**Product:** a remote controlled tracked lawn mower for banks and slopes

**Who needs it and why**
- Councils, road crews and estate contractors mow banks where a person on or behind a mower can slip or be rolled over. The operator should stand clear and steer by 2.4 GHz radio.

**Goals**
- Cutting width 550 mm, blade speed 2,800 rpm.
- Cutting height set by radio, from 25 mm or lower to 130 mm or higher.
- Works up, down and across slopes of 30 degrees, and stays put there when power is lost.
- At least 3 km/h.
- Half a day's work (4 h) away from mains power, with stops of a few minutes at most and no more than 10 kg of supplies carried along.

**Limits**
- At most 1,050 mm long, 1,050 mm wide (site gates) and 650 mm high (low branches and rails).
- At most 160 kg.
- 24 V electrical system, to suit customers' chargers.

**Loads and surroundings**
- A track that stalls puts 90 N m, jolt included, on its drive wheel.
- Stones, stumps and hidden snags; showers, dust and wet clippings.

**Safety**
- Guarding to ISO 5395.
- On a stop command or lost radio, the drives stop and the blades stand still within 5 s.
- Two people can push the machine away with no power on board.

**Volume**
- 600 a year.

**Shop and suppliers**
- We have machining, sawing, sheet-metal work, welding, painting and assembly. Regular suppliers cover castings, forgings, mouldings, extrusions, rubber, plating, heat treatment, electronics, engines and drives.

The designer's answer:

## What a 30 degree bank asks for

- **Climb.** At the 160 kg limit the slope pulls with 160 × 9.81 × sin 30° = 785 N. Rolling drag, taken as 5% of the load, adds 68 N.
- **Snag.** With a grip of 0.8, a 137 kg machine can push its deck against a stump with 1,075 N on the level. Backing down the bank, its weight pushes too: at 143 kg, 6 over the specified, that makes 143 × 9.81 × (0.8 × cos 30° + sin 30°) = 1,673 N.
- **Stall.** 90 N m at either drive wheel.

## Decisions

**1. The deck hangs between the tracks.** A deck in front of the tracks could cut their full width. But a 575 mm deck ahead of 770 mm tracks makes 1,345 mm, and the limit is 1,050. Between the tracks, the machine is about 890 mm long with the deck up, 925 with it down and forward, and 930 wide. The price is 190 mm of uncut grass beside the blade on each side, so passes must overlap.

**2. Petrol for the blades, 24 V for the rest.** At rated torque the blades take 13 N m × 293 rad/s = 3.8 kW. Half of that for 4 h is 7.6 kWh, or about 50 kg of battery at 150 Wh/kg. That is too much to carry along as spares. On board, even with engine, alternator and lead batteries left out, it makes a machine of about 162 kg before there is a blade motor. A 224 cc engine of 15 kg can be refilled instead. A belt-driven 28 V, 35 A alternator charges two 12 V, 12 Ah batteries.

**3. The engine rides on the deck.** On the chassis, its belt would have to follow a deck that moves 130 mm up and 85 mm along. On the deck, the crankshaft carries the blades directly at 2,800 rpm. The lift must then raise about 40 kg. Four ribs in 4.76 mm steel stiffen the deck round the engine. They should keep its rocking above 70 Hz, against 47 Hz at the crank; this is to be tested.

**4. Electric track drives.** Hydraulic motors would need a pump and hoses that follow the deck; electric drives need one loom.
- The sprocket has nine teeth at 60 mm pitch, so its pitch radius is 86 mm. At 137 kg the climb takes (672 + 58) / 2 × 0.086 = 31 N m a side.
- Each 500 W gearmotor gives 35 N m rated and 80 peak. If one track pulls alone in a turn it needs 63.
- At 115 rpm the speed is 115 × 0.54 m × 60 = 3.7 km/h.
- The spring brake holds 4 N m × 26 = 104 N m. A hand lever releases it for pushing.
- At 90 N m the plain 25 mm shaft sees 29 MPa in torsion, before its key seat and the track's pull are counted. The key presses on the hub with 7,200 N over about 60 mm², or 120 MPa.

**5. A welded sheet chassis.** At 600 a year, laser-cut and folded plates need no dies of their own. Side plates are 3 mm S235 with a 28 mm rail folded along the top. Box-tube rails carry the lift, and cross members join the two sides. Each track's centre lies 95 mm outside its plate. The whole machine on one track gives 1,344 N × 0.095 = 128 N m, which three S355 gussets a side bring into the plate.

**6. Cast wheels on fixed axles.** Six 130 mm wheels run between the track's guide horns on sealed 6204 bearings. Grey iron suits 3,600 a year: the sand mould gives rim and web, and seats and running faces are turned. The front axles sit in slots with threaded rods for track tension.

**7. Four equal arms lift the deck level.** Arms of 173 mm swing from 60 to 7 degrees below level, which gives a cut of 20 to 150 mm. Two front levers share a cross tube; tie bars turn the rear pair.
- The worst lifting point is the top: 400 N × 0.172 m / 0.058 m = 1,190 N. One 1,200 N actuator would have no reserve, so there are two. The cross tube keeps them in step, and 50 mm of stroke takes about 8 s. At standstill each screw holds 4,000 N, because a snag in reverse at the deck's middle can load it with 3,250. One at the deck's edge can load it with more than it holds.
- Each actuator's rear eye is a 25 mm slot. At the lowest cut, 230 N from ahead starts to float the deck, and about 660 N floats it the full 60 mm up, without loading the screws.
- The levers turn in bronze bushes on steel sleeves clamped by M12 bolts.

**8. Swinging blades inside a skirt.** Two blades swing on a 7.94 mm S355 bar, so a stone folds one back instead of stopping the crankshaft dead. Each pulls with about 0.3 kg × 293² × 0.2 m = 5.2 kN. The pivots are 42CrMo4 shoulder bolts; the blades are hardened 42CrMo4. The skirt's edge lies 5 mm below the blades at the rear and 11 at the front. A slit rubber curtain shuts the deck's mouth 67 mm ahead of the tips; its 58 mm flaps cannot reach them. Clippings leave at the rear right behind a second curtain.

**9. Stopping needs no power.** The stop button and two run relays in series hold in both the drive contactor and the engine brake's release. Loss of radio, a pressed button or a broken lead there cuts the drives, drops all brakes and earths the ignition.

## Cables

Batteries, drivers and control board sit in the rear box. Leads leave through membrane grommets; those to actuators and lamps are clipped along the side plates. The deck loom is gripped at both ends and rolls in a loop of 45 mm radius or more. There are no hoses between chassis and deck.

## How the pieces are made

- **Laser, with folding or rolling where needed:** side plates, beams, box, hood, deck, skirt, levers, gussets, lugs, ribs.
- **Sawn tube:** side rails, cross members, lever cross tube.
- **Turned:** axles, sleeves, pins, bosses, hubs. Sprocket bores and lever bosses are finished after welding, so that weld shrinkage is cut away.
- **Cast, then turned:** wheels.
- **Die cut:** rubber curtains.
- **Bought:** engine, alternator, gearmotors, actuators, tracks, bearings, belt, batteries, electrics.

## Order of assembly

1. Weld each side frame, join the two with cross members and box wall, and coat.
2. Fit wheels, tensioners, gearmotors and sprockets.
3. Push in the deck's buffers and bolt in the front lever shaft.
4. Build the deck aside with engine, belt, blades and curtains. Raise it from below; fit the rear pivots, pin the front levers to it, then fit actuators and tie bars.
5. Lever on the tracks with the front idlers slid back, then tension them.
6. Fit the electrics, batteries and lid, then throttle and hood.

For service, ten screws free the hood and six the box lid. To change the belt, the centre bolt, blade bar and hub come off first, then the guard with its four screws. The belt then lies free all round.

## Check against the brief

| Target | Verdict |
|---|---|
| 550 mm cut, 2,800 rpm | Met: each blade's leading corner runs 273 mm out and 30 ahead, so the tips sweep 2 × √(273² + 30²) = 549 mm, 0.1% off the nominal 550 |
| Cut 25 to 130 mm | Met: 20 to 150 |
| Size | Met: about 925 × 930 × 585 at worst, of 1,050 × 1,050 × 650 allowed, with the deck down and the throttle upright |
| 160 kg | Met: 137 specified; the built machine may end about 6 kg heavier |
| 3 km/h | Met: 3.7 at rated torque |
| 30 degree slope | Straight up at 143 kg the drives need 33 N m a side of the 35 rated. With drag only guessed, that is too close to call: measure it, and fit stronger gearmotors if it runs over. Brake torque met: 30 N m a side against 104. Sideways it could tip only with its centre of mass above 465 / tan 30° = 805 mm, higher than the machine. Turning on the slope, grip on wet grass, tipping backwards and the engine's oil supply: to be tested |
| 90 N m stall | Key and hub hold: 120 MPa against the 215 at which the hub's S235 yields at this thickness; the bought gear head with its shaft, and the track, are to be tested |
| 4 h without mains | Petrol is within the 10 kg: at full load, 3.8 kW × 4 h × about 0.45 kg/kWh = 7 kg. The batteries' charge over 4 h isn't shown and must be worked out (see weak spots); then to be tested |
| 24 V | Met: two 12 V batteries in series |
| ISO 5395 | Skirt 5 mm below the blades, 3 asked: met. Thrown objects and the standard's other tests: to be tested |
| Drives stop, blades still in 5 s | Drives are cut and braked without power; blades about 2 s, estimated. Both to be tested |
| Pushed without power | Brakes release by hand; pushing effort to be tested |
| Showers, dust | Filtered air inlet, drained box; to be tested |
| 600 a year | Standard stock and no stamping dies suit it; the laser and welding hours are still to be set against the shop's capacity |

A snag in reverse at the lowest cut isn't relieved. Backing down a 30 degree bank is the worst: of the 1,673 N, 200 carry the deck's own weight, and the rest puts (1,473 × 0.150 + 346 × 0.086) / (2 × 0.0386) = 3,250 N on each standing screw, 2.7 times what the actuator pushes. The operator must raise the deck before backing over rough ground. A hidden stump gives no warning, so the actuators are of a type whose screw holds 4,000 N at standstill. That covers a snag in the middle. One at the deck's edge is missed: it can put nearly all of the two screws' 6,500 N on one side, and the model has nothing against that. A stronger screw or a relief in reverse, the margin for jolts, and the levers, cross tube and pins under these loads are still to be worked out.

**Weak spots**
- Two motors at rated load draw 52 A against the alternator's 35 A. The batteries cover that for well under an hour, so long steep climbs need pauses. Refilling them from empty takes hours, as sealed lead batteries of 12 Ah are charged at only about 4 A, and the brief allows stops of a few minutes. So the average draw over 4 h of mowing, controls included, must be worked out; if it comes to more than 35 A, a larger alternator is needed.
- Nothing measures track speed; the operator corrects drift by sight.

design.py (build123d, millimetres) builds the pieces and their assembly, and ends with product, the parts list, where each made piece names the folder of its shop programs. Its other words: bodies: what moves as one, the first standing still; joins: how the copies of a body hold; joints: a tree, each at 0 in the pose drawn; loops: pins that close a linkage; couples: gears, screws, belts and cables; rolls: how it runs on the floor; cables: drawn only; order: each copy with the way it comes from, and how far; show: about six seconds of the product at work; along: threaded on before the wire is fixed; yearly: how many are made in a year; spec: the ratings, loads, sizes and flows of such a product; drives: what moves each axis; tolerances: datums, sizes and fits that matter, by piece. Part 1 of 3:

FILE: design.py
"""Radio-controlled tracked slope mower, 550 mm cut. x forward, y to its left, z up; side -1 is its right."""
from functools import cache
from math import acos, atan2, cos, degrees, dist, pi, radians, sin, sqrt, tan

from build123d import *


def polar(r, angle, centre=(0, 0)):
    return centre[0] + r * cos(radians(angle)), centre[1] + r * sin(radians(angle))


SIDES = (-1, 1)

# Stock
T_MESH, T_HOOD, T_BOX, T_SKIRT, T_SIDE, T_BEAM, T_PLATE, T_HOLDER, T_SPROCKET = 0.91, 1.52, 1.9, 2.66, 3.04, 4.76, 6.35, 7.94, 15.88
T_DECK, T_RUBBER = T_SIDE, 4
R_THIN, R_SHEET, R_BEAM = 2, 3, 5  # inner bend radii
RAIL_W, RAIL_H, RAIL_WALL = 25.4, 38.1, 2
CLEAR = {3: 3.4, 4: 4.5, 6: 6.6, 8: 9, 10: 11, 12: 13}
WASHER = {6: (6.4, 12, 1.6), 8: (8.4, 16, 1.6), 10: (10.5, 20, 2), 12: (13, 24, 2.5)}  # ISO 7089
HEXAGON = {6: (10, 4, 5.2, 7), 8: (13, 5.3, 6.8, 9.2), 10: (16, 6.4, 8.4, 11.4), 12: (18, 7.5, 10.8, 14.4)}  # flats; heights of head, nut, locknut
PITCH = {4: 0.7, 6: 1, 8: 1.25, 10: 1.5, 12: 1.75, 20: 1.5, 22: 1}
CLINCH = {4: (5.4, 7.9, 2), 6: (8.7, 11, 4)}  # self-clinching nuts: hole, body, height
STANDOFF_HOLE, PANEL_HOLE, DRAIN_HOLE = 4.2, 22.3, 4
TAB_W, TAB_PLAY = 20, 0.15  # tabs place a plate in its slots for welding
TAB_SLOT = (TAB_W + 2 * TAB_PLAY, T_BEAM + 2 * TAB_PLAY)

# Body
SIDE_IN = 292
SIDE_OUT = SIDE_IN + T_SIDE
TOP_Z, SILL_Z, FOOT_Z = 510, 234, 105
TAIL_X, SLOPE_X, SLOPE_Z, FLOOR_Z, BOX_X = -409, -322, 413, 277, -262
NOSE_X, NOSE_Z = 450, 247
FOLD_X, FOLD_W, FOLD_H = (-258, 85), 28, 28  # the side plate's top edge, folded into a rail
FOLD_NOTCH_X, FOLD_NOTCH_Z, FOLD_ARCH = (-82, 18), 489, (14, 498)  # in the left rail's inner flange; the arch's width and top
WINDOW_Z, PILLAR_X = 477, (101, 141)
VENT, VENT_R, VENT_HUB, VENT_SPOKE = (-328, 393), 39, 13, 6
PIVOT_Z, PIVOT_X = 269, (48, 334)
RAIL_Z, RAIL_X = 268, (-62, 385)
RAIL_TOP = RAIL_Z + RAIL_H / 2
REAR_MEMBER = (BOX_X - 6 - RAIL_W / 2, FLOOR_Z - RAIL_H / 2)
GUSSET_X, GUSSET_FOOT = 226, 52
REAR_GUSSET_X = (-232, -42)

# Hood
HOOD_CENTRE, HOOD_R, HOOD_ARC, HOOD_X, HOOD_W = (30, -247), 761, (5, 32.5), 88, 2 * SIDE_OUT - 1
HOOD_BOLTS = [polar(748, 90 - a, HOOD_CENTRE) for a in (6.4, 17.6, 28.8)] + [(440, 363), (440, 285)]
FLANGE_DEPTH, FLANGE_Y = 24, SIDE_IN - T_PLATE - 0.6
SIDE_VENTS = [[(110, 114), (147, 114), (147, 209), (110, 209)], [(163, 112), (200, 112), (200, 209), (163, 209)],
              [(216, 124), (254, 105), (254, 209), (216, 209)], [(289, 113), (367, 113), (367, 176), (334, 209), (289, 209)]]  # along the arc from its crown, across
HOOD_VENTS = [[(u, s * v, 7) for u, v in vent] for vent in SIDE_VENTS for s in SIDES] + [
    [(211, -98, 7), (248, -77, 7), (248, 77, 7), (211, 98, 7)], [(395, -121, 8), (395, 121, 8), (378, 121, 8), (341, 0, 330), (378, -121, 8)]]
SIDE_MESH, CENTRE_MESH = (101, 373), (202, 403)  # along the arc
MESH_Y, MESH_PITCH, MESH_STRAND = 161, (10, 15), 1.8
LAMP_Y, LAMP_Z, LAMP, LAMP_SCREW = 145, 333, (136, 56, 25), 45

# Running gear
TRACK_Y, TRACK_W, TRACK_PITCH, TRACK_LINKS = 390, 150, 60, 29
CARCASS, CORD, LUG_H, HORN_H, HORN_GAP, TRACK_SEAM = 11, 4, 15, 18, 32, 2
WHEEL_R, RIM_W, HUB_W, HUB_R, WEB_W, RIM_IN = 65, 28, 36, 30, 10, 55
WHEEL_WEB = [(HUB_R + 0.7, WEB_W / 2, 4), (RIM_IN - 0.5, WEB_W / 2, 4)]  # with draft
AXLE_Z = WHEEL_R + CARCASS + LUG_H
AXLE_X = (-256, 56, 332)
BORE, BEARING_D, BEARING_W = 20, 47, 14  # 6204-2RS
BEARING_SEAT = BEARING_D - 0.015  # near the middle of M7
BEARING_GAP, SHOULDER_D, COLLAR_D = HUB_W - 2 * BEARING_W, 41, 25
FORK, FORK_PLAY = 78.5, 0.3  # the axle bolts draw each cheek in by its play
AXLE_D, AXLE_L, AXLE_TAP = BORE - 0.02, FORK - 1, 22
AXLE_SLEEVE = (BORE + 0.5, COLLAR_D, (FORK - HUB_W) / 2 - FORK_PLAY)  # bore, diameter, length
BEAM_OUT, CHEEK_IN = TRACK_Y + FORK / 2 + T_BEAM, TRACK_Y - FORK / 2 - T_BEAM
BEAM_TOP, BEAM_LOW, BEAM_X, BEAM_FOLD_X, WHEEL_SLOT = 122, 52, (-293, 384), (-262, 335), 44
TENSION_SLOT, TENSION_LUG_X, ROD_OFF, ROD_L, BRACKET_BACK = (252, 362), 226, 18, 110, 34
ARROW_X = (-222, -88, 104)
CHEEK_TAB_X = (-150, 60, 280)
DRIVE, MOTOR_RISE, MOTOR_LEAN, MOTOR_R, MOTOR_L = (-148, 249), 75, 16, 52, 90
MOTOR = polar(MOTOR_RISE, 90 - MOTOR_LEAN, DRIVE)
TEETH = 9
SPROCKET_R = TEETH * TRACK_PITCH / (2 * pi) - CORD
TRACK_WHEELS = [((AXLE_X[0], AXLE_Z), WHEEL_R), ((AXLE_X[2], AXLE_Z), WHEEL_R), (DRIVE, SPROCKET_R)]
CASE_R, CASE_CIRCLE, CASE_ANGLES = 60, 50, (0, 180, 240, 300)
CASE_BOLTS, CASE_HOLES = [polar(CASE_CIRCLE, a) for a in CASE_ANGLES], [polar(CASE_CIRCLE, a - MOTOR_LEAN, DRIVE) for a in CASE_ANGLES]
SHAFT_D, KEY_W, KEY_H, KEY_SEAT, KEYWAY_TO = 25, 8, 7, 4, 15.8  # DIN 6885
HUB_BORE = SHAFT_D + 0.03
SPROCKET_HUB_Y, SPROCKET_HUB_L, SPROCKET_HUB_D, SPROCKET_SEAT_D = 368, 36, 50, 44
END_WASHER = (10.5, 40, T_PLATE)  # bore, diameter, thickness
SPROCKET_SHOULDER = TRACK_Y - T_SPROCKET / 2 - SPROCKET_HUB_Y

# Lift
ARM_L, ARM_DROP, ARM_END_R, STROKE = 173, 9.6, 10, (-47, 3)  # the actuators' 50 stroke gives a cutting height of 20 to 150, and ends 10 under the motors
ARM_END, LEVER_PIN, LEVER_TUBE, CHEEK_TOE = polar(ARM_L, 180 + ARM_DROP), polar(59, 88), polar(92, 73), polar(45, 50)
LEVER_Y, PIVOT_PLAY, BOSS_D, BOSS_SEAT_D, BUSH, BUSH_PRESS = 229, 0.8, 34, 30, (20, 24, 32), 0.04
BOSS_L = SIDE_IN - RAIL_W - PIVOT_PLAY - LEVER_Y
LINK_Y = LEVER_Y + T_PLATE + 0.45
PIN_D, PIN_HOLE, PIN_FLATS, PIN_HEAD = 10, 10.3, 15.875, 5.5
LINK_D, LINK_SHOULDER, BLADE_SHOULDER, CENTRE_HOLE = 12, 7.2, 5.4, 3
PIVOT_D, PIVOT_L, PIVOT_SLEEVE_L, PIVOT_WASHER = 12, 90, SIDE_IN - LEVER_Y + PIVOT_PLAY, (13, 37, 3)  # ISO 7093; the bolts are tightened to 60 N m
TUBE_D, TUBE_WALL, TUBE_L, TUBE_CHEEK_Y = 22.225, 2, 564, 276
ACTUATOR_Y, ACTUATOR_EYE = 265, (118, 310)
PIVOT_SLEEVE, PIN_SPACER = (PIVOT_D + 0.2, BUSH[0] - 0.08, PIVOT_SLEEVE_L), (PIN_D + 0.5, 15, 12)  # bore, diameter, length
ROD_PIN = (PIVOT_X[1] + LEVER_PIN[0], PIVOT_Z + LEVER_PIN[1])
ACTUATOR_L = dist(ACTUATOR_EYE, ROD_PIN)
ACTUATOR_TILT = degrees(atan2(ROD_PIN[1] - ACTUATOR_EYE[1], ROD_PIN[0] - ACTUATOR_EYE[0]))
EYE_GAP, EYE_FOOT_X, EYE_LUG_X, EYE_TAB_X = 16, (-45, 11), -24, -6
EYE_FLOAT = 25  # the actuator's rear eye is a slot: a snag pushes the deck up to 60 up and back, and only its weight lies on the screw
JIG_X, JIG_HOLE = 84, 8  # through the side rail: above, a pin places the actuator's foot for welding; below, it takes the buffer
BUFFER = (20, 7)  # the deck's upper stop, 5 over its top height
EYE_LUG_Y = (ACTUATOR_Y - EYE_GAP / 2 - T_PLATE, ACTUATOR_Y + EYE_GAP / 2)
HANGER_X, HANGER_Z, HANGER_PLAY = [x + ARM_END[0] for x in PIVOT_X], PIVOT_Z + ARM_END[1], 1
HANGER_Y = (LEVER_Y - HANGER_PLAY - T_BEAM, LEVER_Y + T_PLATE + HANGER_PLAY)  # two lugs make a fork for each lever
CLIP_PIN_D, CLIP_PIN_HEAD, CLIP_PIN_TIP, CLIP_PIN_PLAY, GROOVE = PIN_D - 0.05, (15, 3), 4.5, 0.8, (8, 1.05)  # groove for DIN 6799 8
CLIP_PINS = {name: span + CLIP_PIN_PLAY for name, span in (("Actuator pin", EYE_GAP + 2 * T_PLATE), ("Hanger pin", HANGER_Y[1] + T_BEAM - HANGER_Y[0]),
                                                           ("Lever pin", TUBE_CHEEK_Y + T_BEAM - LEVER_Y))}  # from head to groove

# Deck and cutter
DECK_Z, DECK_X, SKIRT_R, LIP_H = 228, (-254, 412), 285, 38
DECK_UNDER, DECK_HALF = DECK_Z - T_DECK, SKIRT_R + T_SKIRT
SKIRT_Z, SKIRT_HOLE = 130, (385, 212)
SKIRT_REAR_Z = 136  # 5 under the blades (ISO 5395 asks for 3), and 15 over the ground at the lowest cut
OUTLET_ARC, OUTLET_Z, REAR_LIP_Y = (203, 244), (163, 216), -262  # the clippings leave at the rear right, over the blades' wings, and fall behind the rear curtain
SPINDLE_X = 70  # the blade tips pass 65 behind the curtain, out of reach of its flaps
ENGINE_BOLTS = [polar(101.5, a) for a in (60, 180, 300)]  # 8 inch circle
RIB_X, RIB_Y, RIB_HALF = (-68, 187), 130, 218  # four ribs on the deck frame the engine, so that it rocks at over 70 Hz, against 47 at the crank
RIB_H, REAR_RIB_H, RIB_END_H, RIB_TAPER, RIB_DIP = 32, 45, 12, 70, (63, 21)  # the front rib dips under the cylinder's fins
CROSS_RIB_TAB_Y, SIDE_RIB_TAB_X, DECK_TAB_H = (-176, 176), (-160, 60), 2.5
RIB_DRAIN, RIB_DRAIN_X = 16, (-40, 163)  # arches in the side ribs let rain and spilt fuel out at each corner of the ribs' frame
MUFFLER, MUFFLER_SIZE = (160, -118, 39), (120, 92, 84)  # from the crankshaft in the mounting face
ARRESTER, ARRESTER_DIP = (26, 32), 25  # the exhaust leaves through it over the deck, forward and under the front cross member
ENGINE_BRAKE = (-104, -48)
FLAP_W, FLAP_H, SLIT_W, CURTAIN_SQUEEZE = 82, 58, 2, 0.5
CURTAIN_H, STRIP_H, STRIP_END, STRIP_SLOT, CURTAIN_BOLT_Z = 90, 24, 17, (22, 3.2), 210
CURTAIN_W = {"front": 7 * FLAP_W, "rear": 4 * FLAP_W}
CURTAIN_BOLT_Y = {end: [(CURTAIN_W[end] - 2 * STRIP_END) * (k / (bolts - 1) - 0.5) for k in range(bolts)] for end, bolts in (("front", 6), ("rear", 4))}
REAR_CURTAIN_Y = REAR_LIP_Y + CURTAIN_W["rear"] / 2
BELT_CENTRES, BELT_TAKE_UP, ALTERNATOR_EAR, BELT_Z, PULLEY_R, PULLEY_H = 218.5, 15, 76, 210, (49.5, 28), 24  # XPZ 670; the alternator slides so far each way
ALTERNATOR_X = SPINDLE_X - BELT_CENTRES
GUARD_X, GUARD_HALF, GUARD_EDGE, GUARD_Z, GUARD_RAMP = 130, 58, 132, 195, 30
GUARD_SCREWS = [(x, s * 121) for x in (-125, 118) for s in SIDES]
COVER_Z, COVER_Y, COVER_X, COVER_L, COVER_SCREWS = 430, 165, -178, 148, [(x, s * 149) for x in (-54, 54) for s in SIDES]
COVER_WALL_L, BRACE = COVER_L - 12, (100, 170)  # a brace at each wall's rear edge lifts the cover's sway to 100 Hz
BRACE_X = COVER_X - COVER_WALL_L / 2
SOLENOID, SOLENOID_EAR, SOLENOID_FOOT = (-222, -86), 30, 2
SOLENOID_HOLES = [(SOLENOID[0], SOLENOID[1] + s * SOLENOID_EAR) for s in SIDES]
BLADE_HUB_Z, BLADE_HUB_D, BLADE_FLANGE, BLADE_SPIGOT, HOLDER_BOLT = 166, 44, (80, 12), (36, 8.2), 30  # the spigot stands through the holder and takes the centre bolt's 55 N m
BLADE_HUB_L = BELT_Z - PULLEY_H / 2 + 1 - BLADE_HUB_Z
CRANK_END_Z, CRANK_STEP_Z, CRANK_KEY_L = 166, 223, 50
CRANK_KEY_Z = CRANK_STEP_Z - 3 - CRANK_KEY_L / 2
BLADE_PIVOT, BLADE_W, BLADE_L, BLADE_PIN_D, BLADE_FLATS, BEVEL = 155, 60, 118, 14, 22.225, 25  # the tips sweep 550
STEP_X, STEP_DROP, STEP_ANGLE, BLADE_BEND_R = 24, 12, 20, 12  # the blade steps down, so that every bolt head runs 4 or more over the cut
EDGE_X, EDGE_LAND, WING_X = 62, 0.5, (76, 114)
HOLDER_Z = BLADE_HUB_Z - T_HOLDER
BLADE_Z = HOLDER_Z - (BLADE_SHOULDER + T_BEAM) / 2
THROTTLE, THROTTLE_BOLT, THROTTLE_LEAN = (-24, 495), (-33, 493), 20
THROTTLE_PEG, THROTTLE_SPACER = (7, 493), (CLEAR[6], 12, FOLD_W - 2 * T_SIDE - 0.3)

# Cable clips
CLIP_H, SIDE_CLIPS, HOOD_CLIP = 9.5, [(-139.5, 440), (121, 420)], (275, 245)
LOOM_D, LOOM_CLAMP_AT, CLAMP_DROP, CLAMP_R, CLAMP_TAB = 12, (40, 328), 17, 8.5, 2  # on the left cover wall

# Rear box
WALL_IN = BOX_X - T_BOX
LID_SCREW_Y, LID_SCREW_X, LID_SCREW_Z = (-243, 0, 243), -277, 292
GROMMETS, GROMMET = [(-262, 416), (262, 416)], (30, 12)  # hole and cable: motors
GLAND_AT, GLAND_D, GLAND_THREAD, GLAND_L, GLAND_NUT = (192, 428), 20, 10, 27, 6  # M20 x 1.5, for the deck loom
LEAD_GROMMETS, LEAD_GROMMET = [(-278, 446), (278, 446), (256, 446)], (10, 4)  # actuators, lamps
LEDGE_W, LEDGE_X, LEDGE_Z, LID_SEAL, LID_SEAL_ROOM = 10, BOX_X - 28, FLOOR_Z + 28, (6, 3), 2  # the foam is squeezed by a third
BATTERY, BATTERY_X, BATTERY_PLAY, STRAP_BOLT_Y = (98, 151, 95), -343, 0.8, 174
PAD, PAD_ROOM = (25, 280, 10), 6.8  # the foam is squeezed by a third
STRAP_H = T_BOX + BATTERY[2] + PAD_ROOM
PLUGS = {name: (x, -33) for name, x in (("left actuator", -62), ("right actuator", -47), ("lamps", -24), ("fan", -11), ("engine", 20), ("contactor", 33), ("stop", 46), ("supply", 62))}  # on the control board
PLUGS |= {name: (x, 38) for name, x in (("buttons", -52), ("drivers", -25), ("receiver", 52))}
BOARD, BOARD_AT, BOARD_HOLES = (150, 96, 1.6), (0, 440), [(x, y) for x in (-70, 0, 70) for y in (-43, 43)]
DRIVER_AT, DRIVER_HOLES = [(s * 224, 354) for s in SIDES], [(x, y) for x in (-28, 28) for y in (-40, 40)]
BREAKER_AT, CONTACTOR_AT, RECEIVER_AT, FUSES_AT, CHARGE_FUSE_AT = (-120, 442), (120, 442), (-165, 450), (-212, 450), (-170, 350)
EAR_HOLES, UNIT_FOOT = [(0, -36), (0, 36)], 3
WALL_SCREWS = [(y + u, z + v) for y, z in DRIVER_AT for u, v in DRIVER_HOLES] + [(y + u, z + v) for y, z in (BREAKER_AT, CONTACTOR_AT, RECEIVER_AT, FUSES_AT, CHARGE_FUSE_AT) for u, v in EAR_HOLES]
PANEL_Y, PANEL_DROP = dict(aerial=-255, meter=-165, key=-75, stop=0, start=75, lamps=165), 30
FAN_SCREWS, SOCKET = [(VENT[0] + u * 71.5 / 2, VENT[1] + v * 71.5 / 2) for u in SIDES for v in SIDES], (-326, 457)
FAN_GUARD, VENT_FILTER = (86, 5), (86, 3)
SLOPE = Plane(((TAIL_X + SLOPE_X) / 2, 0, (SLOPE_Z + TOP_Z) / 2), x_dir=(0, -1, 0), z_dir=(SLOPE_Z - TOP_Z, 0, SLOPE_X - TAIL_X))
UP, DOWN = (Align.CENTER, Align.CENTER, Align.MIN), (Align.CENTER, Align.CENTER, Align.MAX)


# Sketch helpers

def outline(*corners):
    """A face from its corners, (x, y) or (x, y, radius)."""
    turns, edges = [], []
    for before, corner, after in zip(corners[-1:] + corners[:-1], corners, corners[1:] + corners[:1]):
        p, r = Vector(*corner[:2]), corner[2] if len(corner) > 2 else 0
        u, v = (Vector(*before[:2]) - p).normalized(), (Vector(*after[:2]) - p).normalized()
        half = radians(u.get_angle(v)) / 2
        turns.append([p + u * r / tan(half), p + (u + v).normalized() * (r / sin(half) - r), p + v * r / tan(half)] if r else [p])
    for turn, following in zip(turns, turns[1:] + turns[:1]):
        if len(turn) == 3:
            edges.append(Edge.make_three_point_arc(*turn))
        if (turn[-1] - following[0]).length > 1e-6:
            edges.append(Edge.make_line(turn[-1], following[0]))
    return Face(Wire(edges))


def folded(points, t, r):
    """The section of a folded sheet. The points lie on one face, the metal to their left; a third number is that bend's own inner radius."""
    line = [Vector(*p[:2]) for p in points]
    ways = [(b - a).normalized() for a, b in zip(line, line[1:])]
    near, far = [], []
    for p, given, u, v in zip(line, points, ways[:1] + ways, ways + ways[-1:]):
        q = p + Vector(-u.Y - v.Y, u.X + v.X) * t / (1 + u.dot(v))
        inner, turn = given[2] if len(given) > 2 else r, u.cross(v).Z
        radii = (0, 0) if abs(turn) < 1e-9 else (inner + t, inner) if turn > 0 else (inner, inner + t)
        near.append((p.X, p.Y, radii[0]))
        far.append((q.X, q.Y, radii[1]))
    return outline(*near, *far[::-1])


def wraps(circles):
    """For a band round circles (centre, radius) in counter-clockwise order: the angles at which it meets and leaves each."""
    leaves = [degrees(atan2(b[1] - a[1], b[0] - a[0]) - acos((ra - rb) / dist(a, b))) for (a, ra), (b, rb) in zip(circles, circles[1:] + circles[:1])]
    return [(meets, meets + (end - meets) % 360) for meets, end in zip(leaves[-1:] + leaves[:-1], leaves)]


def band(circles, grow=0):
    """The face inside that band."""
    arcs = [[polar(r + grow, a, c) for a in (start, (start + end) / 2, end)] for (c, r), (start, end) in zip(circles, wraps(circles))]
    return Face(Wire([e for arc, after in zip(arcs, arcs[1:] + arcs[:1]) for e in (Edge.make_three_point_arc(*arc), Edge.make_line(arc[2], after[0]))]))


def cut_holes(points, d):
    """Holes in the sketch that is open."""
    for x, y in points:
        add(Face(Wire.make_circle(d / 2, Plane((x, y, 0)))), mode=Mode.SUBTRACT)


def add_tabs(places, edge, height):
    """Tabs on a level edge of the sketch that is open."""
    for x in places:
        add(outline((x - TAB_W / 2, edge), (x + TAB_W / 2, edge), (x + TAB_W / 2, edge + height), (x - TAB_W / 2, edge + height)))


def turned(*corners):
    """A solid of revolution about z from its half section (radius, z)."""
    return Solid.revolve(Plane.XZ * outline(*corners), 360, Axis.Z)


def ring(bore, d, length):
    with BuildPart() as part:
        with BuildSketch():
            Circle(d / 2)
            cut_holes([(0, 0)], bore)
        extrude(amount=length)
    return part.part


# Chassis

def hood_line(inset, nose_inset=None):
    """Rear edge, rolled corner and nose corner of the hood's section, so far under its outer face."""
    r, nose, (start, end) = HOOD_R - inset, NOSE_X - (nose_inset or inset), HOOD_ARC
    (x0, z0), (x1, z1) = polar(r, 90 - start, HOOD_CENTRE), polar(r, 90 - end, HOOD_CENTRE)
    return [(HOOD_X, z0 + (x0 - HOOD_X) * tan(radians(start))), (*polar(r / cos(radians(end - start) / 2), 90 - (start + end) / 2, HOOD_CENTRE), r),
            (nose, z1 - (nose - x1) * tan(radians(end)))]


def motor_notch():
    x, z = MOTOR[0], MOTOR[1] - MOTOR_R - 4
    return [(x + 22, z, 50), (x - 22, z, 50), (x - 22 - (RAIL_TOP - z), RAIL_TOP, 10)]


def make_side_plate(side):
    rear, crown, nose = hood_line(T_HOOD + 0.3)
    relief, bend_z = TOP_Z - T_SIDE - R_SHEET - 3, TOP_Z - T_SIDE - R_SHEET - 1
    with BuildPart() as plate:
        with BuildSketch(Plane.XZ.offset(SIDE_IN)):
            add(outline((SLOPE_X, TOP_Z, 2), (TAIL_X, SLOPE_Z, 2), (TAIL_X, FLOOR_Z, 2), (-262, 213, 20), (-236, FOOT_Z, 10), (253, FOOT_Z, 10), (253, SILL_Z, 45), (425, SILL_Z, 30),
                        (nose[0], NOSE_Z, 3), (*nose, 3), crown, rear, (HOOD_X, relief, 1.4), (FOLD_X[1], relief, 1.4), (FOLD_X[1], bend_z), (FOLD_X[0], bend_z),
                        (FOLD_X[0], relief, 1.4), (FOLD_X[0] - 3, relief, 1.4), (FOLD_X[0] - 3, TOP_Z)))
            # quarter light, motor window, window under the arch, front window
            add(outline((-230, WINDOW_Z, 5), (-152, WINDOW_Z, 4), (-152, 405, 66), (-230, 405, 4)), mode=Mode.SUBTRACT)
            add(outline((-127, WINDOW_Z, 5), (PILLAR_X[0], WINDOW_Z, 8), (PILLAR_X[0], 398, 5), (10, 381, 280), *motor_notch(), (-240, RAIL_TOP, 5), (-240, 365, 5), (-127, 365, 104)), mode=Mode.SUBTRACT)
            add(outline((PILLAR_X[0], RAIL_TOP, 5), (PILLAR_X[0], 355, 10), (25, 343, 150), (-34, RAIL_TOP, 2)), mode=Mode.SUBTRACT)
            add(outline((PILLAR_X[1], RAIL_TOP, 6), (385, RAIL_TOP, 2), (388, 303, 6), (420, 318, 10), (420, 372, 12), (293, 443, 660), (PILLAR_X[1], 462, 6)), mode=Mode.SUBTRACT)
            with BuildSketch(mode=Mode.PRIVATE) as rose:
                Circle(VENT_R)
                Circle(VENT_HUB, mode=Mode.SUBTRACT)
                for angle in range(0, 180, 45):
                    Rectangle(3 * VENT_R, VENT_SPOKE, rotation=angle, mode=Mode.SUBTRACT)
            with Locations(VENT):
                add(rose.sketch, mode=Mode.SUBTRACT)
            cut_holes(HOOD_BOLTS, CLEAR[6])
            cut_holes([(x, PIVOT_Z) for x in PIVOT_X], CLEAR[12])
            cut_holes(CASE_HOLES, CLEAR[8])
            if side > 0:  # fan and charging socket
                cut_holes(FAN_SCREWS, CLEAR[4])
                cut_holes([SOCKET], PANEL_HOLE)
            else:
                cut_holes([THROTTLE_BOLT], CLEAR[6])
        extrude(amount=T_SIDE)
        with BuildSketch(Plane.YZ.offset(FOLD_X[0])):
            add(folded([(FOLD_W - SIDE_OUT, TOP_Z - FOLD_H), (FOLD_W - SIDE_OUT, TOP_Z), (-SIDE_OUT, TOP_Z), (-SIDE_OUT, relief)], T_SIDE, R_SHEET))
        extrude(amount=FOLD_X[1] - FOLD_X[0])
        with BuildSketch(Plane.XZ):  # in the rail's inner flange
            if side < 0:
                with Locations(THROTTLE_BOLT, THROTTLE_PEG):
                    Circle(CLEAR[6] / 2)
            else:
                (x0, x1), x, r, low = FOLD_NOTCH_X, sum(FOLD_NOTCH_X) / 2, FOLD_ARCH[0] / 2, TOP_Z - FOLD_H - 1
                add(outline((x0, low), (x1, low), (x1, FOLD_NOTCH_Z, 2), (x + r, FOLD_NOTCH_Z), (x + r, FOLD_ARCH[1], r), (x - r, FOLD_ARCH[1], r), (x - r, FOLD_NOTCH_Z), (x0, FOLD_NOTCH_Z, 2)))
        extrude(amount=SIDE_OUT - FOLD_W / 2, mode=Mode.SUBTRACT)
        if side > 0:
            mirror(about=Plane.XZ, mode=Mode.REPLACE)
    return plate.part


def box_tube(start, end):
    with BuildPart(mode=Mode.PRIVATE) as tube:
        with BuildSketch(Plane.YZ.offset(start)):
            RectangleRounded(RAIL_W, RAIL_H, 2 * RAIL_WALL)
            RectangleRounded(RAIL_W - 2 * RAIL_WALL, RAIL_H - 2 * RAIL_WALL, RAIL_WALL, mode=Mode.SUBTRACT)
        extrude(amount=end - start)
    return tube.part


def make_side_rail():
    with BuildPart() as rail:
        add(box_tube(*RAIL_X))
        with Locations(*[Pos(x, 0, PIVOT_Z - RAIL_Z) * Rot(90, 0, 0) for x in PIVOT_X]):
            Cylinder(BUSH[0] / 2, 2 * RAIL_W, mode=Mode.SUBTRACT)
        with Locations((JIG_X, 0)):
            Cylinder(JIG_HOLE / 2, 2 * RAIL_H, mode=Mode.SUBTRACT)
    return rail.part


def make_deck_buffer():
    """Its neck sits in the side rail's lower wall, on z = 0."""
    r, neck, height = BUFFER[0] / 2, JIG_HOLE / 2, BUFFER[1]
    with BuildPart() as buffer:
        add(turned((0, -height), (r - 1, -height, 2), (r, 0), (neck, 0), (neck, RAIL_WALL), (neck + 1.2, RAIL_WALL), (neck - 1, RAIL_WALL + 4), (0, RAIL_WALL + 4)))
    return buffer.part


def make_cross_member():
    with BuildPart() as member:
        add(box_tube(-SIDE_IN, SIDE_IN))
        Cylinder(DRAIN_HOLE / 2, RAIL_H, align=DOWN, mode=Mode.SUBTRACT)  # vents it for welding, and drains it
    return member.part


def make_motor_plate():
    """It ties the rear gusset to the side rail, and to the rear cross member, round which it reaches."""
    notch, wall, front, under = motor_notch(), BOX_X + 0.5, REAR_MEMBER[0] + RAIL_W / 2, FLOOR_Z - RAIL_H
    with BuildPart() as plate:
        with BuildSketch():
            add(outline((wall, RAIL_TOP), (wall, FLOOR_Z - 0.5), (front, FLOOR_Z - 0.5), (front, under, 3), (-290, under), (-290, 231, 3), (-258, 217, 20), (-246, 178, 12),
                        (RAIL_X[0], 178, 20), (RAIL_X[0], RAIL_TOP), (2 * MOTOR[0] - notch[2][0], RAIL_TOP, 10), *notch))
            cut_holes(CASE_HOLES, CLEAR[8])
        extrude(amount=T_PLATE)
    return plate.part


def beam_face(top, arrows):
    """The side of a track beam with its axle holes, up to top."""
    nose_z, nose_r = BEAM_TOP - T_BEAM - R_BEAM - 2, 28
    with BuildSketch(mode=Mode.PRIVATE) as face:
        add(outline((BEAM_X[0], BEAM_LOW, nose_r), (BEAM_X[1], BEAM_LOW, nose_r), (BEAM_X[1], nose_z, nose_r), (BEAM_FOLD_X[1], nose_z), (BEAM_FOLD_X[1], top),
                    (BEAM_FOLD_X[0], top), (BEAM_FOLD_X[0], nose_z), (BEAM_X[0], nose_z, nose_r)))
        cut_holes([(x, AXLE_Z) for x in AXLE_X[:2]], CLEAR[12])
        with Locations((sum(TENSION_SLOT) / 2, AXLE_Z)):
            SlotCenterToCenter(TENSION_SLOT[1] - TENSION_SLOT[0], CLEAR[12], mode=Mode.SUBTRACT)
        half = [(0, 6), (17, 6), (21, 2.4), (68, 2.4), (68, 6.5)]
        for x in arrows:
            with Locations((x, 86)):
                add(outline(*[(u, -v) for u, v in half], (82, 0), *half[::-1], (5, 0)), mode=Mode.SUBTRACT)
    return face.sketch


def make_track_beam(side):
    bend_z = BEAM_TOP - T_BEAM - R_BEAM - 1
    with BuildPart() as beam:
        with BuildSketch(Plane.YZ.offset(BEAM_FOLD_X[0])):
            add(folded([(-SIDE_OUT, BEAM_TOP), (-BEAM_OUT, BEAM_TOP), (-BEAM_OUT, bend_z)], T_BEAM, R_BEAM))
        extrude(amount=BEAM_FOLD_X[1] - BEAM_FOLD_X[0])
        with BuildSketch(Plane.XZ.offset(BEAM_OUT - T_BEAM)):
            add(beam_face(bend_z, ARROW_X))
        extrude(amount=T_BEAM)
        with BuildSketch(Plane.XY.offset(BEAM_TOP)):
            for x, length in zip(AXLE_X, (140, 140, 230)):
                with Locations((x, -TRACK_Y)):
                    RectangleRounded(length, WHEEL_SLOT, 12)
        extrude(amount=-T_BEAM, mode=Mode.SUBTRACT)
        with BuildSketch(Plane.XY.offset(BEAM_TOP)):
            with Locations(*[(x, -CHEEK_IN - T_BEAM / 2) for x in CHEEK_TAB_X]):
                Rectangle(*TAB_SLOT)
        extrude(amount=-T_BEAM, mode=Mode.SUBTRACT)
        if side > 0:
            mirror(about=Plane.XZ, mode=Mode.REPLACE)
    return beam.part


def make_beam_cheek():
    with BuildPart() as cheek:
        with BuildSketch():
            add(beam_face(BEAM_TOP - T_BEAM, ()))
            add_tabs(CHEEK_TAB_X, BEAM_TOP - T_BEAM, T_BEAM)
        extrude(amount=T_BEAM)
    return cheek.part


def make_gusset():
    with BuildPart() as gusset:
        with BuildSketch():
            add(outline((0, 0), (GUSSET_FOOT, 0), (GUSSET_FOOT, 6), (16, 45, 30), (9, 146, 4), (0, 146)))
        extrude(amount=T_PLATE)
    return gusset.part


def make_rear_gusset():
    with BuildPart() as gusset:
        with BuildSketch():
            add(outline((0, 0), (GUSSET_FOOT, 0), (GUSSET_FOOT, 6), (13, 140, 100), (10, 160, 4), (0, 160)))
        extrude(amount=T_BEAM)
    return gusset.part


def make_tension_lug():
    with BuildPart() as lug:
        with BuildSketch():
            add(outline((0, -21), (31, -21, 10), (31, 21, 10), (0, 21)))
            cut_holes([(ROD_OFF, 0)], CLEAR[10])
        extrude(amount=T_PLATE)
    return lug.part


def make_actuator_lug():
    foot, front = RAIL_TOP + T_PLATE - ACTUATOR_EYE[1], EYE_FOOT_X[1]
    with BuildPart() as lug:
        with BuildSketch():
            add(outline((EYE_LUG_X, foot), (front, foot), (front, 12, 10), (-10, 12, 10)))
            add_tabs([EYE_TAB_X], foot - T_BEAM, T_BEAM)
            cut_holes([(0, 0)], PIN_HOLE)
        extrude(amount=T_PLATE)
    return lug.part


def make_actuator_foot():
    """The origin lies under the actuator's eye; y points out."""
    (rear, front), inner, outer = EYE_FOOT_X, EYE_LUG_Y[0] - ACTUATOR_Y - 7, SIDE_IN - ACTUATOR_Y
    with BuildPart() as foot:
        with BuildSketch():
            add(outline((rear, inner, 6), (front, inner, 2), (front, outer), (rear, outer)))
            with Locations(*[(EYE_TAB_X, y + T_PLATE / 2 - ACTUATOR_Y) for y in EYE_LUG_Y]):
                Rectangle(TAB_SLOT[0], T_PLATE + 2 * TAB_PLAY, mode=Mode.SUBTRACT)
            cut_holes([(JIG_X - ACTUATOR_EYE[0], outer - RAIL_W / 2)], JIG_HOLE)
        extrude(amount=T_PLATE / 2, both=True)
    return foot.part


# Rear box

def make_box_wall():
    top, tail = TOP_Z - T_BOX, TAIL_X + T_BOX
    with BuildPart() as wall:
        with BuildSketch(Plane.XZ):
            add(folded([(tail, FLOOR_Z + 27), (tail, FLOOR_Z), (BOX_X, FLOOR_Z), (BOX_X, top), (BOX_X - 27, top)], T_BOX, R_THIN))
        extrude(amount=SIDE_IN, both=True)
        with BuildSketch(Plane.YZ.offset(BOX_X)):
            for points, d in ((GROMMETS, GROMMET[0]), (LEAD_GROMMETS, LEAD_GROMMET[0]), ([GLAND_AT], GLAND_D + 0.5), (WALL_SCREWS, CLINCH[4][0]),
                              ([(BOARD_AT[0] + u, BOARD_AT[1] + v) for u, v in BOARD_HOLES], STANDOFF_HOLE)):
                with Locations(*points):
                    Circle(d / 2)
        extrude(amount=-T_BOX, mode=Mode.SUBTRACT)
        with Locations(*LID_SCREWS, *STRAP_BOLTS):
            Cylinder(CLINCH[6][0] / 2, 3 * T_BOX, align=DOWN, mode=Mode.SUBTRACT)
        with Locations(*[(TAIL_X + 25, s * 265, FLOOR_Z) for s in SIDES]):  # drains
            Cylinder(3, 3 * T_BOX, mode=Mode.SUBTRACT)
    return wall.part


def make_box_lid():
    lip = BOX_X + T_BOX + 0.8
    with BuildPart() as lid:
        with BuildSketch(Plane.XZ):
            add(folded([(lip, TOP_Z - 17), (lip, TOP_Z), (SLOPE_X, TOP_Z), (TAIL_X, SLOPE_Z), (TAIL_X, FLOOR_Z + 2)], T_BOX, R_THIN))
        extrude(amount=SIDE_IN - 0.6, both=True)
        with Locations(*LID_SCREWS):
            Cylinder(8 / 2, 3 * T_BOX, mode=Mode.SUBTRACT)
        with Locations(*map(on_panel, PANEL_Y)):
            Cylinder(PANEL_HOLE / 2, 3 * T_BOX, mode=Mode.SUBTRACT)
    return lid.part


def lid_line(inset):
    """From the box wall's top flange to its rear lip, so far under the lid's outer face."""
    slope = atan2(TOP_Z - SLOPE_Z, SLOPE_X - TAIL_X)
    return [(LEDGE_X, TOP_Z - inset), (SLOPE_X + inset * tan(slope / 2), TOP_Z - inset), (TAIL_X + inset, SLOPE_Z - inset * tan(pi / 4 - slope / 2)), (TAIL_X + inset, LEDGE_Z)]


def make_lid_ledge():
    with BuildPart() as ledge:
        with BuildSketch():
            add(outline(*lid_line(T_BOX + LID_SEAL_ROOM), *lid_line(T_BOX + LID_SEAL_ROOM + LEDGE_W)[::-1]))
        extrude(amount=T_PLATE)
    return ledge.part


def make_lid_seal():
    width, t = LID_SEAL
    with BuildPart() as seal:
        with BuildSketch():
            add(folded(lid_line(T_BOX + LID_SEAL_ROOM - t), t, 0))
        extrude(amount=width)
    return seal.part


def make_vent_filter():
    with BuildPart() as pad:
        with BuildSketch():
            RectangleRounded(VENT_FILTER[0], VENT_FILTER[0], 14)
        extrude(amount=VENT_FILTER[1])
    return pad.part


def make_battery_tray():
    half = BATTERY[0] / 2 + BATTERY_PLAY + T_BOX
    with BuildPart() as tray:
        with BuildSketch(Plane.XZ):
            add(folded([(-half, 16), (-half, 0), (half, 0), (half, 16)], T_BOX, R_THIN))
        extrude(amount=BATTERY[1], both=True)
    return tray.part


def make_battery_strap():
    half, high, end = BATTERY[1] + 1.5 * BATTERY_PLAY, STRAP_H, STRAP_BOLT_Y + 11
    with BuildPart() as strap:
        with BuildSketch(Plane.YZ):
            add(folded([(-end, 0), (-half, 0), (-half, high), (half, high), (half, 0), (end, 0)], T_SIDE, R_SHEET))
        extrude(amount=15, both=True)
        with Locations(*[(0, s * STRAP_BOLT_Y) for s in SIDES]):
            Cylinder(7.5 / 2, 3 * T_SIDE, mode=Mode.SUBTRACT)
    return strap.part


def make_battery_pad():
    with BuildPart() as pad:
        Box(*PAD, align=DOWN)
    return pad.part


def make_control_board():
    with BuildPart() as board:
        with BuildSketch():
            Rectangle(*BOARD[:2])
            cut_holes(BOARD_HOLES, 3.2)
        extrude(amount=BOARD[2])
    return board.part


# Hood

def on_hood(arc):
    """The plane that touches the hood so far along its arc; x runs forward."""
    angle = arc / HOOD_R
    x, z = polar(HOOD_R, 90 - degrees(angle), HOOD_CENTRE)
    return Plane((x, 0, z), x_dir=(cos(angle), 0, -sin(angle)), z_dir=(sin(angle), 0, cos(angle)))


def make_hood():
    rear, crown, nose = hood_line(0)
    with BuildPart() as hood:
        with BuildSketch(Plane.XZ):
            add(folded([(NOSE_X, NOSE_Z), nose, (*crown[:2], HOOD_R - T_HOOD), rear], T_HOOD, R_THIN))
        extrude(amount=HOOD_W / 2, both=True)
        for vent in HOOD_VENTS:
            middle = (min(c[0] for c in vent) + max(c[0] for c in vent)) / 2
            with BuildSketch(on_hood(middle)):
                add(outline(*[(u - middle, v, r) for u, v, r in vent]))
            extrude(amount=6, both=True, mode=Mode.SUBTRACT)
        with BuildSketch(Plane.YZ.offset(NOSE_X)):
            with Locations(*[(s * LAMP_Y, LAMP_Z) for s in SIDES]):
                Circle(7)
                with Locations((-LAMP_SCREW, 0), (LAMP_SCREW, 0)):
                    Circle(CLEAR[4] / 2)
        extrude(amount=-T_HOOD, mode=Mode.SUBTRACT)
    return hood.part


def make_vent_mesh(arc, half_width, fields, waist=None):
    """A strip under the hood with diamonds in its fields (from, to, half width); waist: it is narrower up to a place on the arc."""
    r, (start, end), (step_u, step_v) = HOOD_R - T_HOOD, (90 - degrees(u / HOOD_R) for u in arc), MESH_PITCH
    du, dv = (p / 2 * (1 - MESH_STRAND * dist((0, 0), MESH_PITCH) / (step_u * step_v)) for p in MESH_PITCH)
    diamond = Solid.extrude(outline((-du, 0), (0, -dv), (du, 0), (0, dv)), (0, 0, -2 * (T_HOOD + T_MESH)))
    openings = [(u + i * step_u / 2, j * step_v / 2) for u, last, half in fields for i in range(int(2 * (last - u) / step_u) + 1)
                for j in range(-int(2 * half / step_v), int(2 * half / step_v) + 1) if (i + j) % 2]
    with BuildPart() as mesh:
        with BuildSketch(Plane.XZ):
            with BuildLine():
                for radius in (r, r - T_MESH):
                    CenterArc(HOOD_CENTRE, radius, end, start - end)
                for angle in (start, end):
                    Line(polar(r, angle, HOOD_CENTRE), polar(r - T_MESH, angle, HOOD_CENTRE))
            make_face()
        extrude(amount=half_width, both=True)
        if waist:
            with Locations(*[on_hood(waist[0]).location * Pos(0, s * (waist[1] + 20)) for s in SIDES]):
                Box(400, 40, 80, align=(Align.MAX, Align.CENTER, Align.CENTER), mode=Mode.SUBTRACT)
        with Locations(*[on_hood(u).location * Pos(0, v) for u, v in openings]):
            add(diamond, clean=False, mode=Mode.SUBTRACT)
    return mesh.part


def make_side_mesh():
    return make_vent_mesh(SIDE_MESH, 57, [(111, 146, 45), (164, 199, 45), (217, 252, 45), (290, 365, 45)])


def make_centre_mesh():
    return make_vent_mesh(CENTRE_MESH, 128, [(212, 247, 90), (352, 377, 90), (382, 392, 113)], (374, 102))


def make_hood_flange():
    (rear, crown, nose), (low_rear, low_crown, low_nose), foot = hood_line(T_HOOD), hood_line(T_HOOD + FLANGE_DEPTH, 21), HOOD_BOLTS[-1][1] - 14
    with BuildPart() as flange:
        with BuildSketch():
            add(outline(rear, crown, (*nose, 4), (nose[0], foot), (low_nose[0], foot, 8), (*low_nose, 4), low_crown, (*low_rear, 4)))
            cut_holes(HOOD_BOLTS, 6)  # M6
        extrude(amount=T_PLATE)
    return flange.part


# Running gear

def make_wheel():
    half = [(SHOULDER_D / 2, BEARING_GAP / 2), (BEARING_SEAT / 2, BEARING_GAP / 2), (BEARING_SEAT / 2, HUB_W / 2 - 0.8), (BEARING_SEAT / 2 + 0.8, HUB_W / 2), (HUB_R, HUB_W / 2),
            *WHEEL_WEB, (RIM_IN, RIM_W / 2), (WHEEL_R - 2, RIM_W / 2), (WHEEL_R, RIM_W / 2 - 2)]
    with BuildPart() as wheel:
        with BuildSketch(Plane.XZ):
            add(outline(*half, *[(r, -z, *rest) for r, z, *rest in half[::-1]]))
        revolve(axis=Axis.Z)
    return wheel.part


def make_axle():
    with BuildPart() as axle:
        Cylinder(AXLE_D / 2, AXLE_L)
        chamfer(axle.edges().filter_by(GeomType.CIRCLE), 0.8)
        Cylinder(COLLAR_D / 2, BEARING_GAP)
        for end in (Plane.XY.offset(AXLE_L / 2), Plane.YX.offset(AXLE_L / 2)):  # M12, in holes drilled 10.2
            with Locations(end):
                add(turned((0, 0), (6, 0), (6, -AXLE_TAP), (5.1, -AXLE_TAP), (5.1, -AXLE_TAP - 5), (0, -AXLE_TAP - 8)), mode=Mode.SUBTRACT)
    return axle.part


def make_sleeve(bore, d, length):
    with BuildPart() as sleeve:
        Cylinder(d / 2, length, align=UP)
        chamfer(sleeve.edges().filter_by(GeomType.CIRCLE), 0.4)
        Hole(bore / 2)
    return sleeve.part


def make_axle_sleeve():
    return make_sleeve(*AXLE_SLEEVE)


def make_tension_bracket():
    with BuildPart() as bracket:
        with BuildSketch(Plane.XZ):
            add(folded([(-BRACKET_BACK, 30), (-BRACKET_BACK, 0), (16, 0)], T_BEAM, R_BEAM))
        extrude(amount=15, both=True)
        Cylinder(CLEAR[12] / 2, 3 * T_BEAM, mode=Mode.SUBTRACT)
    return bracket.part


def make_sprocket():
    with BuildPart() as sprocket:
        with BuildSketch():
            Circle(SPROCKET_R)
            with PolarLocations(SPROCKET_R, TEETH):
                add(outline((-5, -13), (10, -5, 3), (10, 5, 3), (-5, 13)))
            with PolarLocations(53, TEETH):
                Circle(10, mode=Mode.SUBTRACT)
            cut_holes([(0, 0)], SPROCKET_SEAT_D + 0.4)
        extrude(amount=T_SPROCKET)
    return sprocket.part


def cut_keyed_bore(start, end):
    """A chamfered bore with its keyway toward +x, in the part that is open."""
    r = HUB_BORE / 2
    add(turned((0, start), (r + 0.5, start), (r, start + 0.5), (r, end - 0.5), (r + 0.5, end), (0, end)), mode=Mode.SUBTRACT)
    add(Solid.make_box(KEYWAY_TO, KEY_W, end - start, Plane((0, -KEY_W / 2, start))), mode=Mode.SUBTRACT)


def make_sprocket_hub():
    with BuildPart() as hub:
        Cylinder(SPROCKET_HUB_D / 2, SPROCKET_SHOULDER, align=UP)
        Cylinder(SPROCKET_SEAT_D / 2, SPROCKET_HUB_L, align=UP)
        chamfer(hub.edges().group_by(Axis.Z)[0] + hub.edges().group_by(Axis.Z)[-1], 0.8)
        cut_keyed_bore(0, SPROCKET_HUB_L)
    return hub.part


def make_end_washer():
    return ring(*END_WASHER)


def track_links():
    """The place of each half pitch of the track on its inner face: x along it, z outward. The first lies at a sprocket tooth."""
    wheels = TRACK_WHEELS[2:] + TRACK_WHEELS[:2]
    angles, runs = wraps(wheels), []
    for (centre, r), (start, end), (after, after_r) in zip(wheels, angles, wheels[1:] + wheels[:1]):
        runs.append((centre, r, start, end, radians(end - start) * (r + CORD), dist(polar(r, end, centre), polar(after_r, end, after))))
    step, places = sum(run[4] + run[5] for run in runs) / (2 * TRACK_LINKS), []
    for k in range(2 * TRACK_LINKS):
        s = k * step
        for centre, r, start, end, arc, straight in runs:
            if s < arc + straight:
                angle = start + degrees(min(s, arc) / (r + CORD))
                x, z = polar(max(s - arc, 0), angle + 90, polar(r, angle, centre))
                places.append(Pos(x, 0, z) * Rot(0, 90 - angle, 0))
                break
            s -= arc + straight
    return places


def make_track():
    """Rubber track 150 x 60 with 29 links."""
    foot = [(-13, 11), (11, 11), (11, 28), (25, 41), (25, 60), (11, 64), (10, 74.5), (-13, 74.5), (-11, 52), (-18, 44), (-18, 30), (-13, 26)]
    crest = [(-6, 15), (4, 15), (5, 33), (19, 46), (19, 55), (5, 58), (4, 73), (-6, 73), (-5, 50), (-12, 42), (-12, 34), (-6, 29)]
    wire = lambda corners, z: Wire.make_polygon([(u, v, z) for u, v in corners])
    lug = Solid.make_loft([wire(foot, CARCASS - 5), wire(foot, CARCASS), wire(crest, CARCASS + LUG_H)], ruled=True)
    y = HORN_GAP / 2
    horn = Solid.make_loft([wire([(-12, y), (12, y), (12, y + 16), (-12, y + 16)], 3), wire([(-5, y + 3), (5, y + 3), (5, y + 11), (-5, y + 11)], -HORN_H)], ruled=True)
    pocket = Solid.make_loft([wire([(-17, -10), (17, -10), (17, 10), (-17, 10)], -3), wire([(-6, -9), (6, -9), (6, 9), (-6, 9)], CARCASS - 0.7)], ruled=True)
    cross = [(-12, -10), (0, -2), (12, -10), (13.5, -7.5), (3, 0), (13.5, 7.5), (12, 10), (0, 2), (-12, 10), (-13.5, 7.5), (-3, 0), (-13.5, -7.5)]
    slits = Solid.extrude(Face(wire(cross, 2)), (0, 0, CARCASS))
    places = track_links()
    with BuildPart() as track:
        with BuildSketch(Plane.XZ):
            add(band(TRACK_WHEELS, CARCASS))
            add(band(TRACK_WHEELS), mode=Mode.SUBTRACT)
        extrude(amount=TRACK_W / 2, both=True)
        with BuildSketch(Plane.XZ):  # the mould's seam along the tread
            add(band(TRACK_WHEELS, CARCASS + 1))
            add(band(TRACK_WHEELS, CARCASS - TRACK_SEAM), mode=Mode.SUBTRACT)
        extrude(amount=TRACK_SEAM / 2, both=True, mode=Mode.SUBTRACT)
        with Locations(*places[::2]):  # the sprocket's pockets open to the tread in crossed slits
            add([pocket, slits], mode=Mode.SUBTRACT)
        with Locations(*[place * Rot(0, 0, turn) for place in places[1::2] for turn in (0, 180)]):
            add([lug, horn])
        split(bisect_by=Plane.XY.offset(0.01))  # the ground flattens the lugs that roll onto it
    return track.part


# Gearmotor: z outward from the mounting face, y up, the origin on the output shaft

def make_gear_case():
    with BuildPart() as case:
        extrude(band([((0, 0), CASE_R), ((0, MOTOR_RISE), MOTOR_R + 1)]), 13, dir=(0, 0, 1))
        Cylinder(CASE_R - 2, 52, align=UP)
        Cylinder(30, 72, align=UP)
        fillet(case.edges().filter_by(GeomType.CIRCLE).filter_by_position(Axis.Z, 50, 80).filter_by(lambda e: e.radius > 40), 8)
        with Locations((0, 0, 4)):
            Cylinder(15.1, 70, align=UP, mode=Mode.SUBTRACT)
        with Locations(*CASE_BOLTS):
            Cylinder(4, 20, align=UP, mode=Mode.SUBTRACT)
    return case.part


def make_motor_can():
    with BuildPart() as can:
        with Locations((0, MOTOR_RISE)):
            Cylinder(MOTOR_R, MOTOR_L - 12, align=DOWN)
    return can.part


def make_brake_shield():
    """About the motor's axis."""
    with BuildPart() as shield:
        with Locations((0, 0, 12 - MOTOR_L)):
            Cylinder(MOTOR_R + 0.5, 12, align=DOWN)
            Cylinder(38, 24, align=DOWN)
        chamfer(shield.edges().group_by(Axis.Z)[0], 2)
        with Locations((0, 0, -MOTOR_L)):  # tie bolts
            with PolarLocations(45, 4, 45):
                Cylinder(4, 3, align=DOWN)
        with BuildSketch(Plane.XY.offset(-MOTOR_L - 5)):
            add(band([((30, 0), 5), ((72, 0), 8)]))
        extrude(amount=-4)
    return shield.part

def key_seat(z, length):
    """The seat for a key on the +y side of a 25 shaft."""
    with BuildPart(mode=Mode.PRIVATE) as seat:
        with BuildSketch(Plane((0, SHAFT_D / 2 - KEY_SEAT, z), x_dir=(0, 0, 1), z_dir=(0, 1, 0))):
            SlotOverall(length, KEY_W)
        extrude(amount=KEY_H)
    return seat.part


def make_output_shaft():
    step, end = SPROCKET_HUB_Y - SIDE_OUT, SPROCKET_HUB_Y + SPROCKET_HUB_L - 1 - SIDE_OUT
    with BuildPart() as shaft:
        add(turned((0, 4.2), (15, 4.2), (15, step), (SHAFT_D / 2, step), (SHAFT_D / 2, end - 1), (SHAFT_D / 2 - 1, end), (5, end), (5, end - 25), (0, end - 25)))
        add(key_seat(step + 17, 28), mode=Mode.SUBTRACT)
    return shaft.part


# Lift

def make_lever(front):
    pivot = ((0, 0), 21)
    with BuildPart() as lever:
        with BuildSketch() as plan:
            add(band([pivot, (ARM_END, ARM_END_R)]))
            add(band([pivot, (LEVER_TUBE, 18), (LEVER_PIN, 12)] if front else [pivot, (LEVER_PIN, 12)]))
            fillet(plan.vertices().sort_by_distance((-19, 17, 0))[0], 10)
            cut_holes([(0, 0)], BOSS_SEAT_D + 0.3)
            cut_holes([ARM_END], PIN_HOLE)
            cut_holes([LEVER_PIN], PIN_HOLE if front else 8.3)
            if front:
                cut_holes([LEVER_TUBE], TUBE_D + 0.4)
        extrude(amount=T_PLATE)
    return lever.part


def make_lever_cheek():
    with BuildPart() as cheek:
        with BuildSketch():
            add(band([(LEVER_PIN, 12), (CHEEK_TOE, 6), (LEVER_TUBE, 17)]))
            cut_holes([LEVER_PIN], PIN_HOLE + 0.2)
            cut_holes([LEVER_TUBE], TUBE_D + 0.4)
        extrude(amount=T_BEAM)
    return cheek.part


def make_cross_tube():
    return ring(TUBE_D - 2 * TUBE_WALL, TUBE_D, TUBE_L)


def make_tube_plug():
    r = TUBE_D / 2 - TUBE_WALL + 0.3
    with BuildPart() as plug:
        add(turned((0, 2), (TUBE_D / 2, 2, 1), (TUBE_D / 2, 0), (r, 0), (r, -11), (r - 1, -12), (0, -12)))
    return plug.part


def make_lever_boss():
    with BuildPart() as boss:
        Cylinder(BOSS_SEAT_D / 2, BOSS_L, align=UP)
        with Locations((0, 0, T_PLATE)):
            Cylinder(BOSS_D / 2, BOSS_L - T_PLATE, align=UP)
        Hole(BUSH[1] / 2)
        chamfer(boss.edges().group_by(Axis.Z)[0], 0.5)
    return boss.part


def make_pivot_sleeve():
    return make_sleeve(*PIVOT_SLEEVE)


def make_pin_spacer():
    return make_sleeve(*PIN_SPACER)


def make_clip_pin(name):
    """The head bears at z = 0."""
    grip = CLIP_PINS[name]
    with BuildPart() as pin:
        Cylinder(CLIP_PIN_D / 2, grip + CLIP_PIN_TIP, align=DOWN)
        chamfer(pin.edges().group_by(Axis.Z)[0], 0.8)
        with BuildSketch():
            if name == "Lever pin":
                RegularPolygon(PIN_FLATS / 2, 6, major_radius=False)
            else:
                Circle(CLIP_PIN_HEAD[0] / 2)
        extrude(amount=PIN_HEAD if name == "Lever pin" else CLIP_PIN_HEAD[1])
        with BuildSketch(Plane.XY.offset(-grip)):
            Circle(PIN_D)
            cut_holes([(0, 0)], GROOVE[0])
        extrude(amount=-GROOVE[1], mode=Mode.SUBTRACT)
        if name == "Lever pin":  # centre hole
            add(Solid.make_cone(CENTRE_HOLE * tan(radians(30)), 0, CENTRE_HOLE, Plane.XY.offset(-grip - CLIP_PIN_TIP)), mode=Mode.SUBTRACT)
    return pin.part


def make_tie_bar():
    span = PIVOT_X[1] - PIVOT_X[0]
    with BuildPart() as bar:
        with BuildSketch():
            SlotCenterToCenter(span, 24)
            cut_holes([(-span / 2, 0)], LINK_D + 0.3)
            cut_holes([(span / 2, 0)], PIN_HOLE)
        extrude(amount=T_PLATE)
    return bar.part


SHOULDER_BOLTS = {"Link bolt": (LINK_D, LINK_SHOULDER, 8, 18, PIN_FLATS),  # shoulder and its length, thread and its length, flats
                  "Blade bolt": (BLADE_PIN_D, BLADE_SHOULDER, 10, 22, BLADE_FLATS)}
RUN_OUT = 2.5


def make_shoulder_bolt(name):
    """The shoulder seats at z = 0; the head is above."""
    d, shoulder, thread, length, flats = SHOULDER_BOLTS[name]
    with BuildPart() as bolt:
        with BuildSketch(Plane.XY.offset(shoulder)):
            RegularPolygon(flats / 2, 6, major_radius=False)
        extrude(amount=PIN_HEAD)
        Cylinder(d / 2, shoulder, align=UP)
        Cylinder(thread / 2, length, align=DOWN)
        chamfer(bolt.edges().group_by(Axis.Z)[0], 0.8)
    return bolt.part


# Actuator: x from the rear eye to the rod, z toward its motor

def make_actuator_body():
    case = [(-20, -19, 10), (20, -19, 10), (20, 60, 19), (-20, 60, 19)]
    with BuildPart() as body:
        with BuildSketch(Plane.XZ):
            add(outline((-10 - EYE_FLOAT, -10, 9), (14, -10), (14, 10), (-10 - EYE_FLOAT, 10, 9)))
            SlotCenterPoint((-EYE_FLOAT / 2, 0), (0, 0), PIN_D + 0.1, mode=Mode.SUBTRACT)
        extrude(amount=7.5, both=True)
        with BuildSketch(Plane.YZ.offset(14)):
            add(outline(*case))
        extrude(amount=26)
        with BuildSketch(Plane.YZ.offset(40)):
            RectangleRounded(36, 36, 14)
            Circle(10.1, mode=Mode.SUBTRACT)
        extrude(amount=102)
        with BuildSketch(Plane.YZ.offset(142)):
            Circle(14)
        extrude(amount=-8, mode=Mode.SUBTRACT)
        with Locations(Pos(40, 0, 40) * Rot(0, 90, 0)):
            add(turned((0, 0), (19, 0), (19, 76), (18, 76), (18, 85, 3), (7, 85), (7, 89, 1), (0, 89)))
            with Locations((0, -12, 85), (0, 12, 85)):  # the motor's screws
                Cylinder(2.5, 1.5, align=UP)
        with BuildSketch(Plane.YZ.offset(24)):  # the seam of the gear case
            add(outline(*case))
            add(offset(outline(*case), -0.6, mode=Mode.PRIVATE), mode=Mode.SUBTRACT)
        extrude(amount=0.8, mode=Mode.SUBTRACT)
        with BuildSketch(Plane.YZ.offset(40)):  # its screws
            with Locations((-16, 20.5), (16, 20.5)):
                Circle(3)
        extrude(amount=2)
        with Locations((32, 0, 58)):  # cable gland
            add(turned((0, 0), (5.5, 0), (5.5, 6), (4.5, 6), (3.5, 12), (0, 12)))
    return body.part


def make_actuator_cap():
    with BuildPart() as cap:
        with BuildSketch(Plane.YZ.offset(142)):
            RectangleRounded(38, 38, 15)
            Circle(10.1, mode=Mode.SUBTRACT)
        extrude(amount=10)
        fillet(cap.faces().sort_by(Axis.X)[-1].outer_wire().edges(), 3)
        with BuildSketch(Plane.YZ.offset(142)):
            Circle(14.02)
            Circle(10.1, mode=Mode.SUBTRACT)
        extrude(amount=-7)
    return cap.part


def make_actuator_rod():
    with BuildPart() as rod:
        with BuildSketch(Plane.YZ.offset(ACTUATOR_L - 128)):
            Circle(10)
        extrude(amount=139)
        chamfer(rod.edges().sort_by(Axis.X)[-1], 1)
        with Locations(Pos(ACTUATOR_L, 0, 0) * Rot(90, 0, 0)):
            Cylinder((PIN_D + 0.2) / 2, 30, mode=Mode.SUBTRACT)
    return rod.part
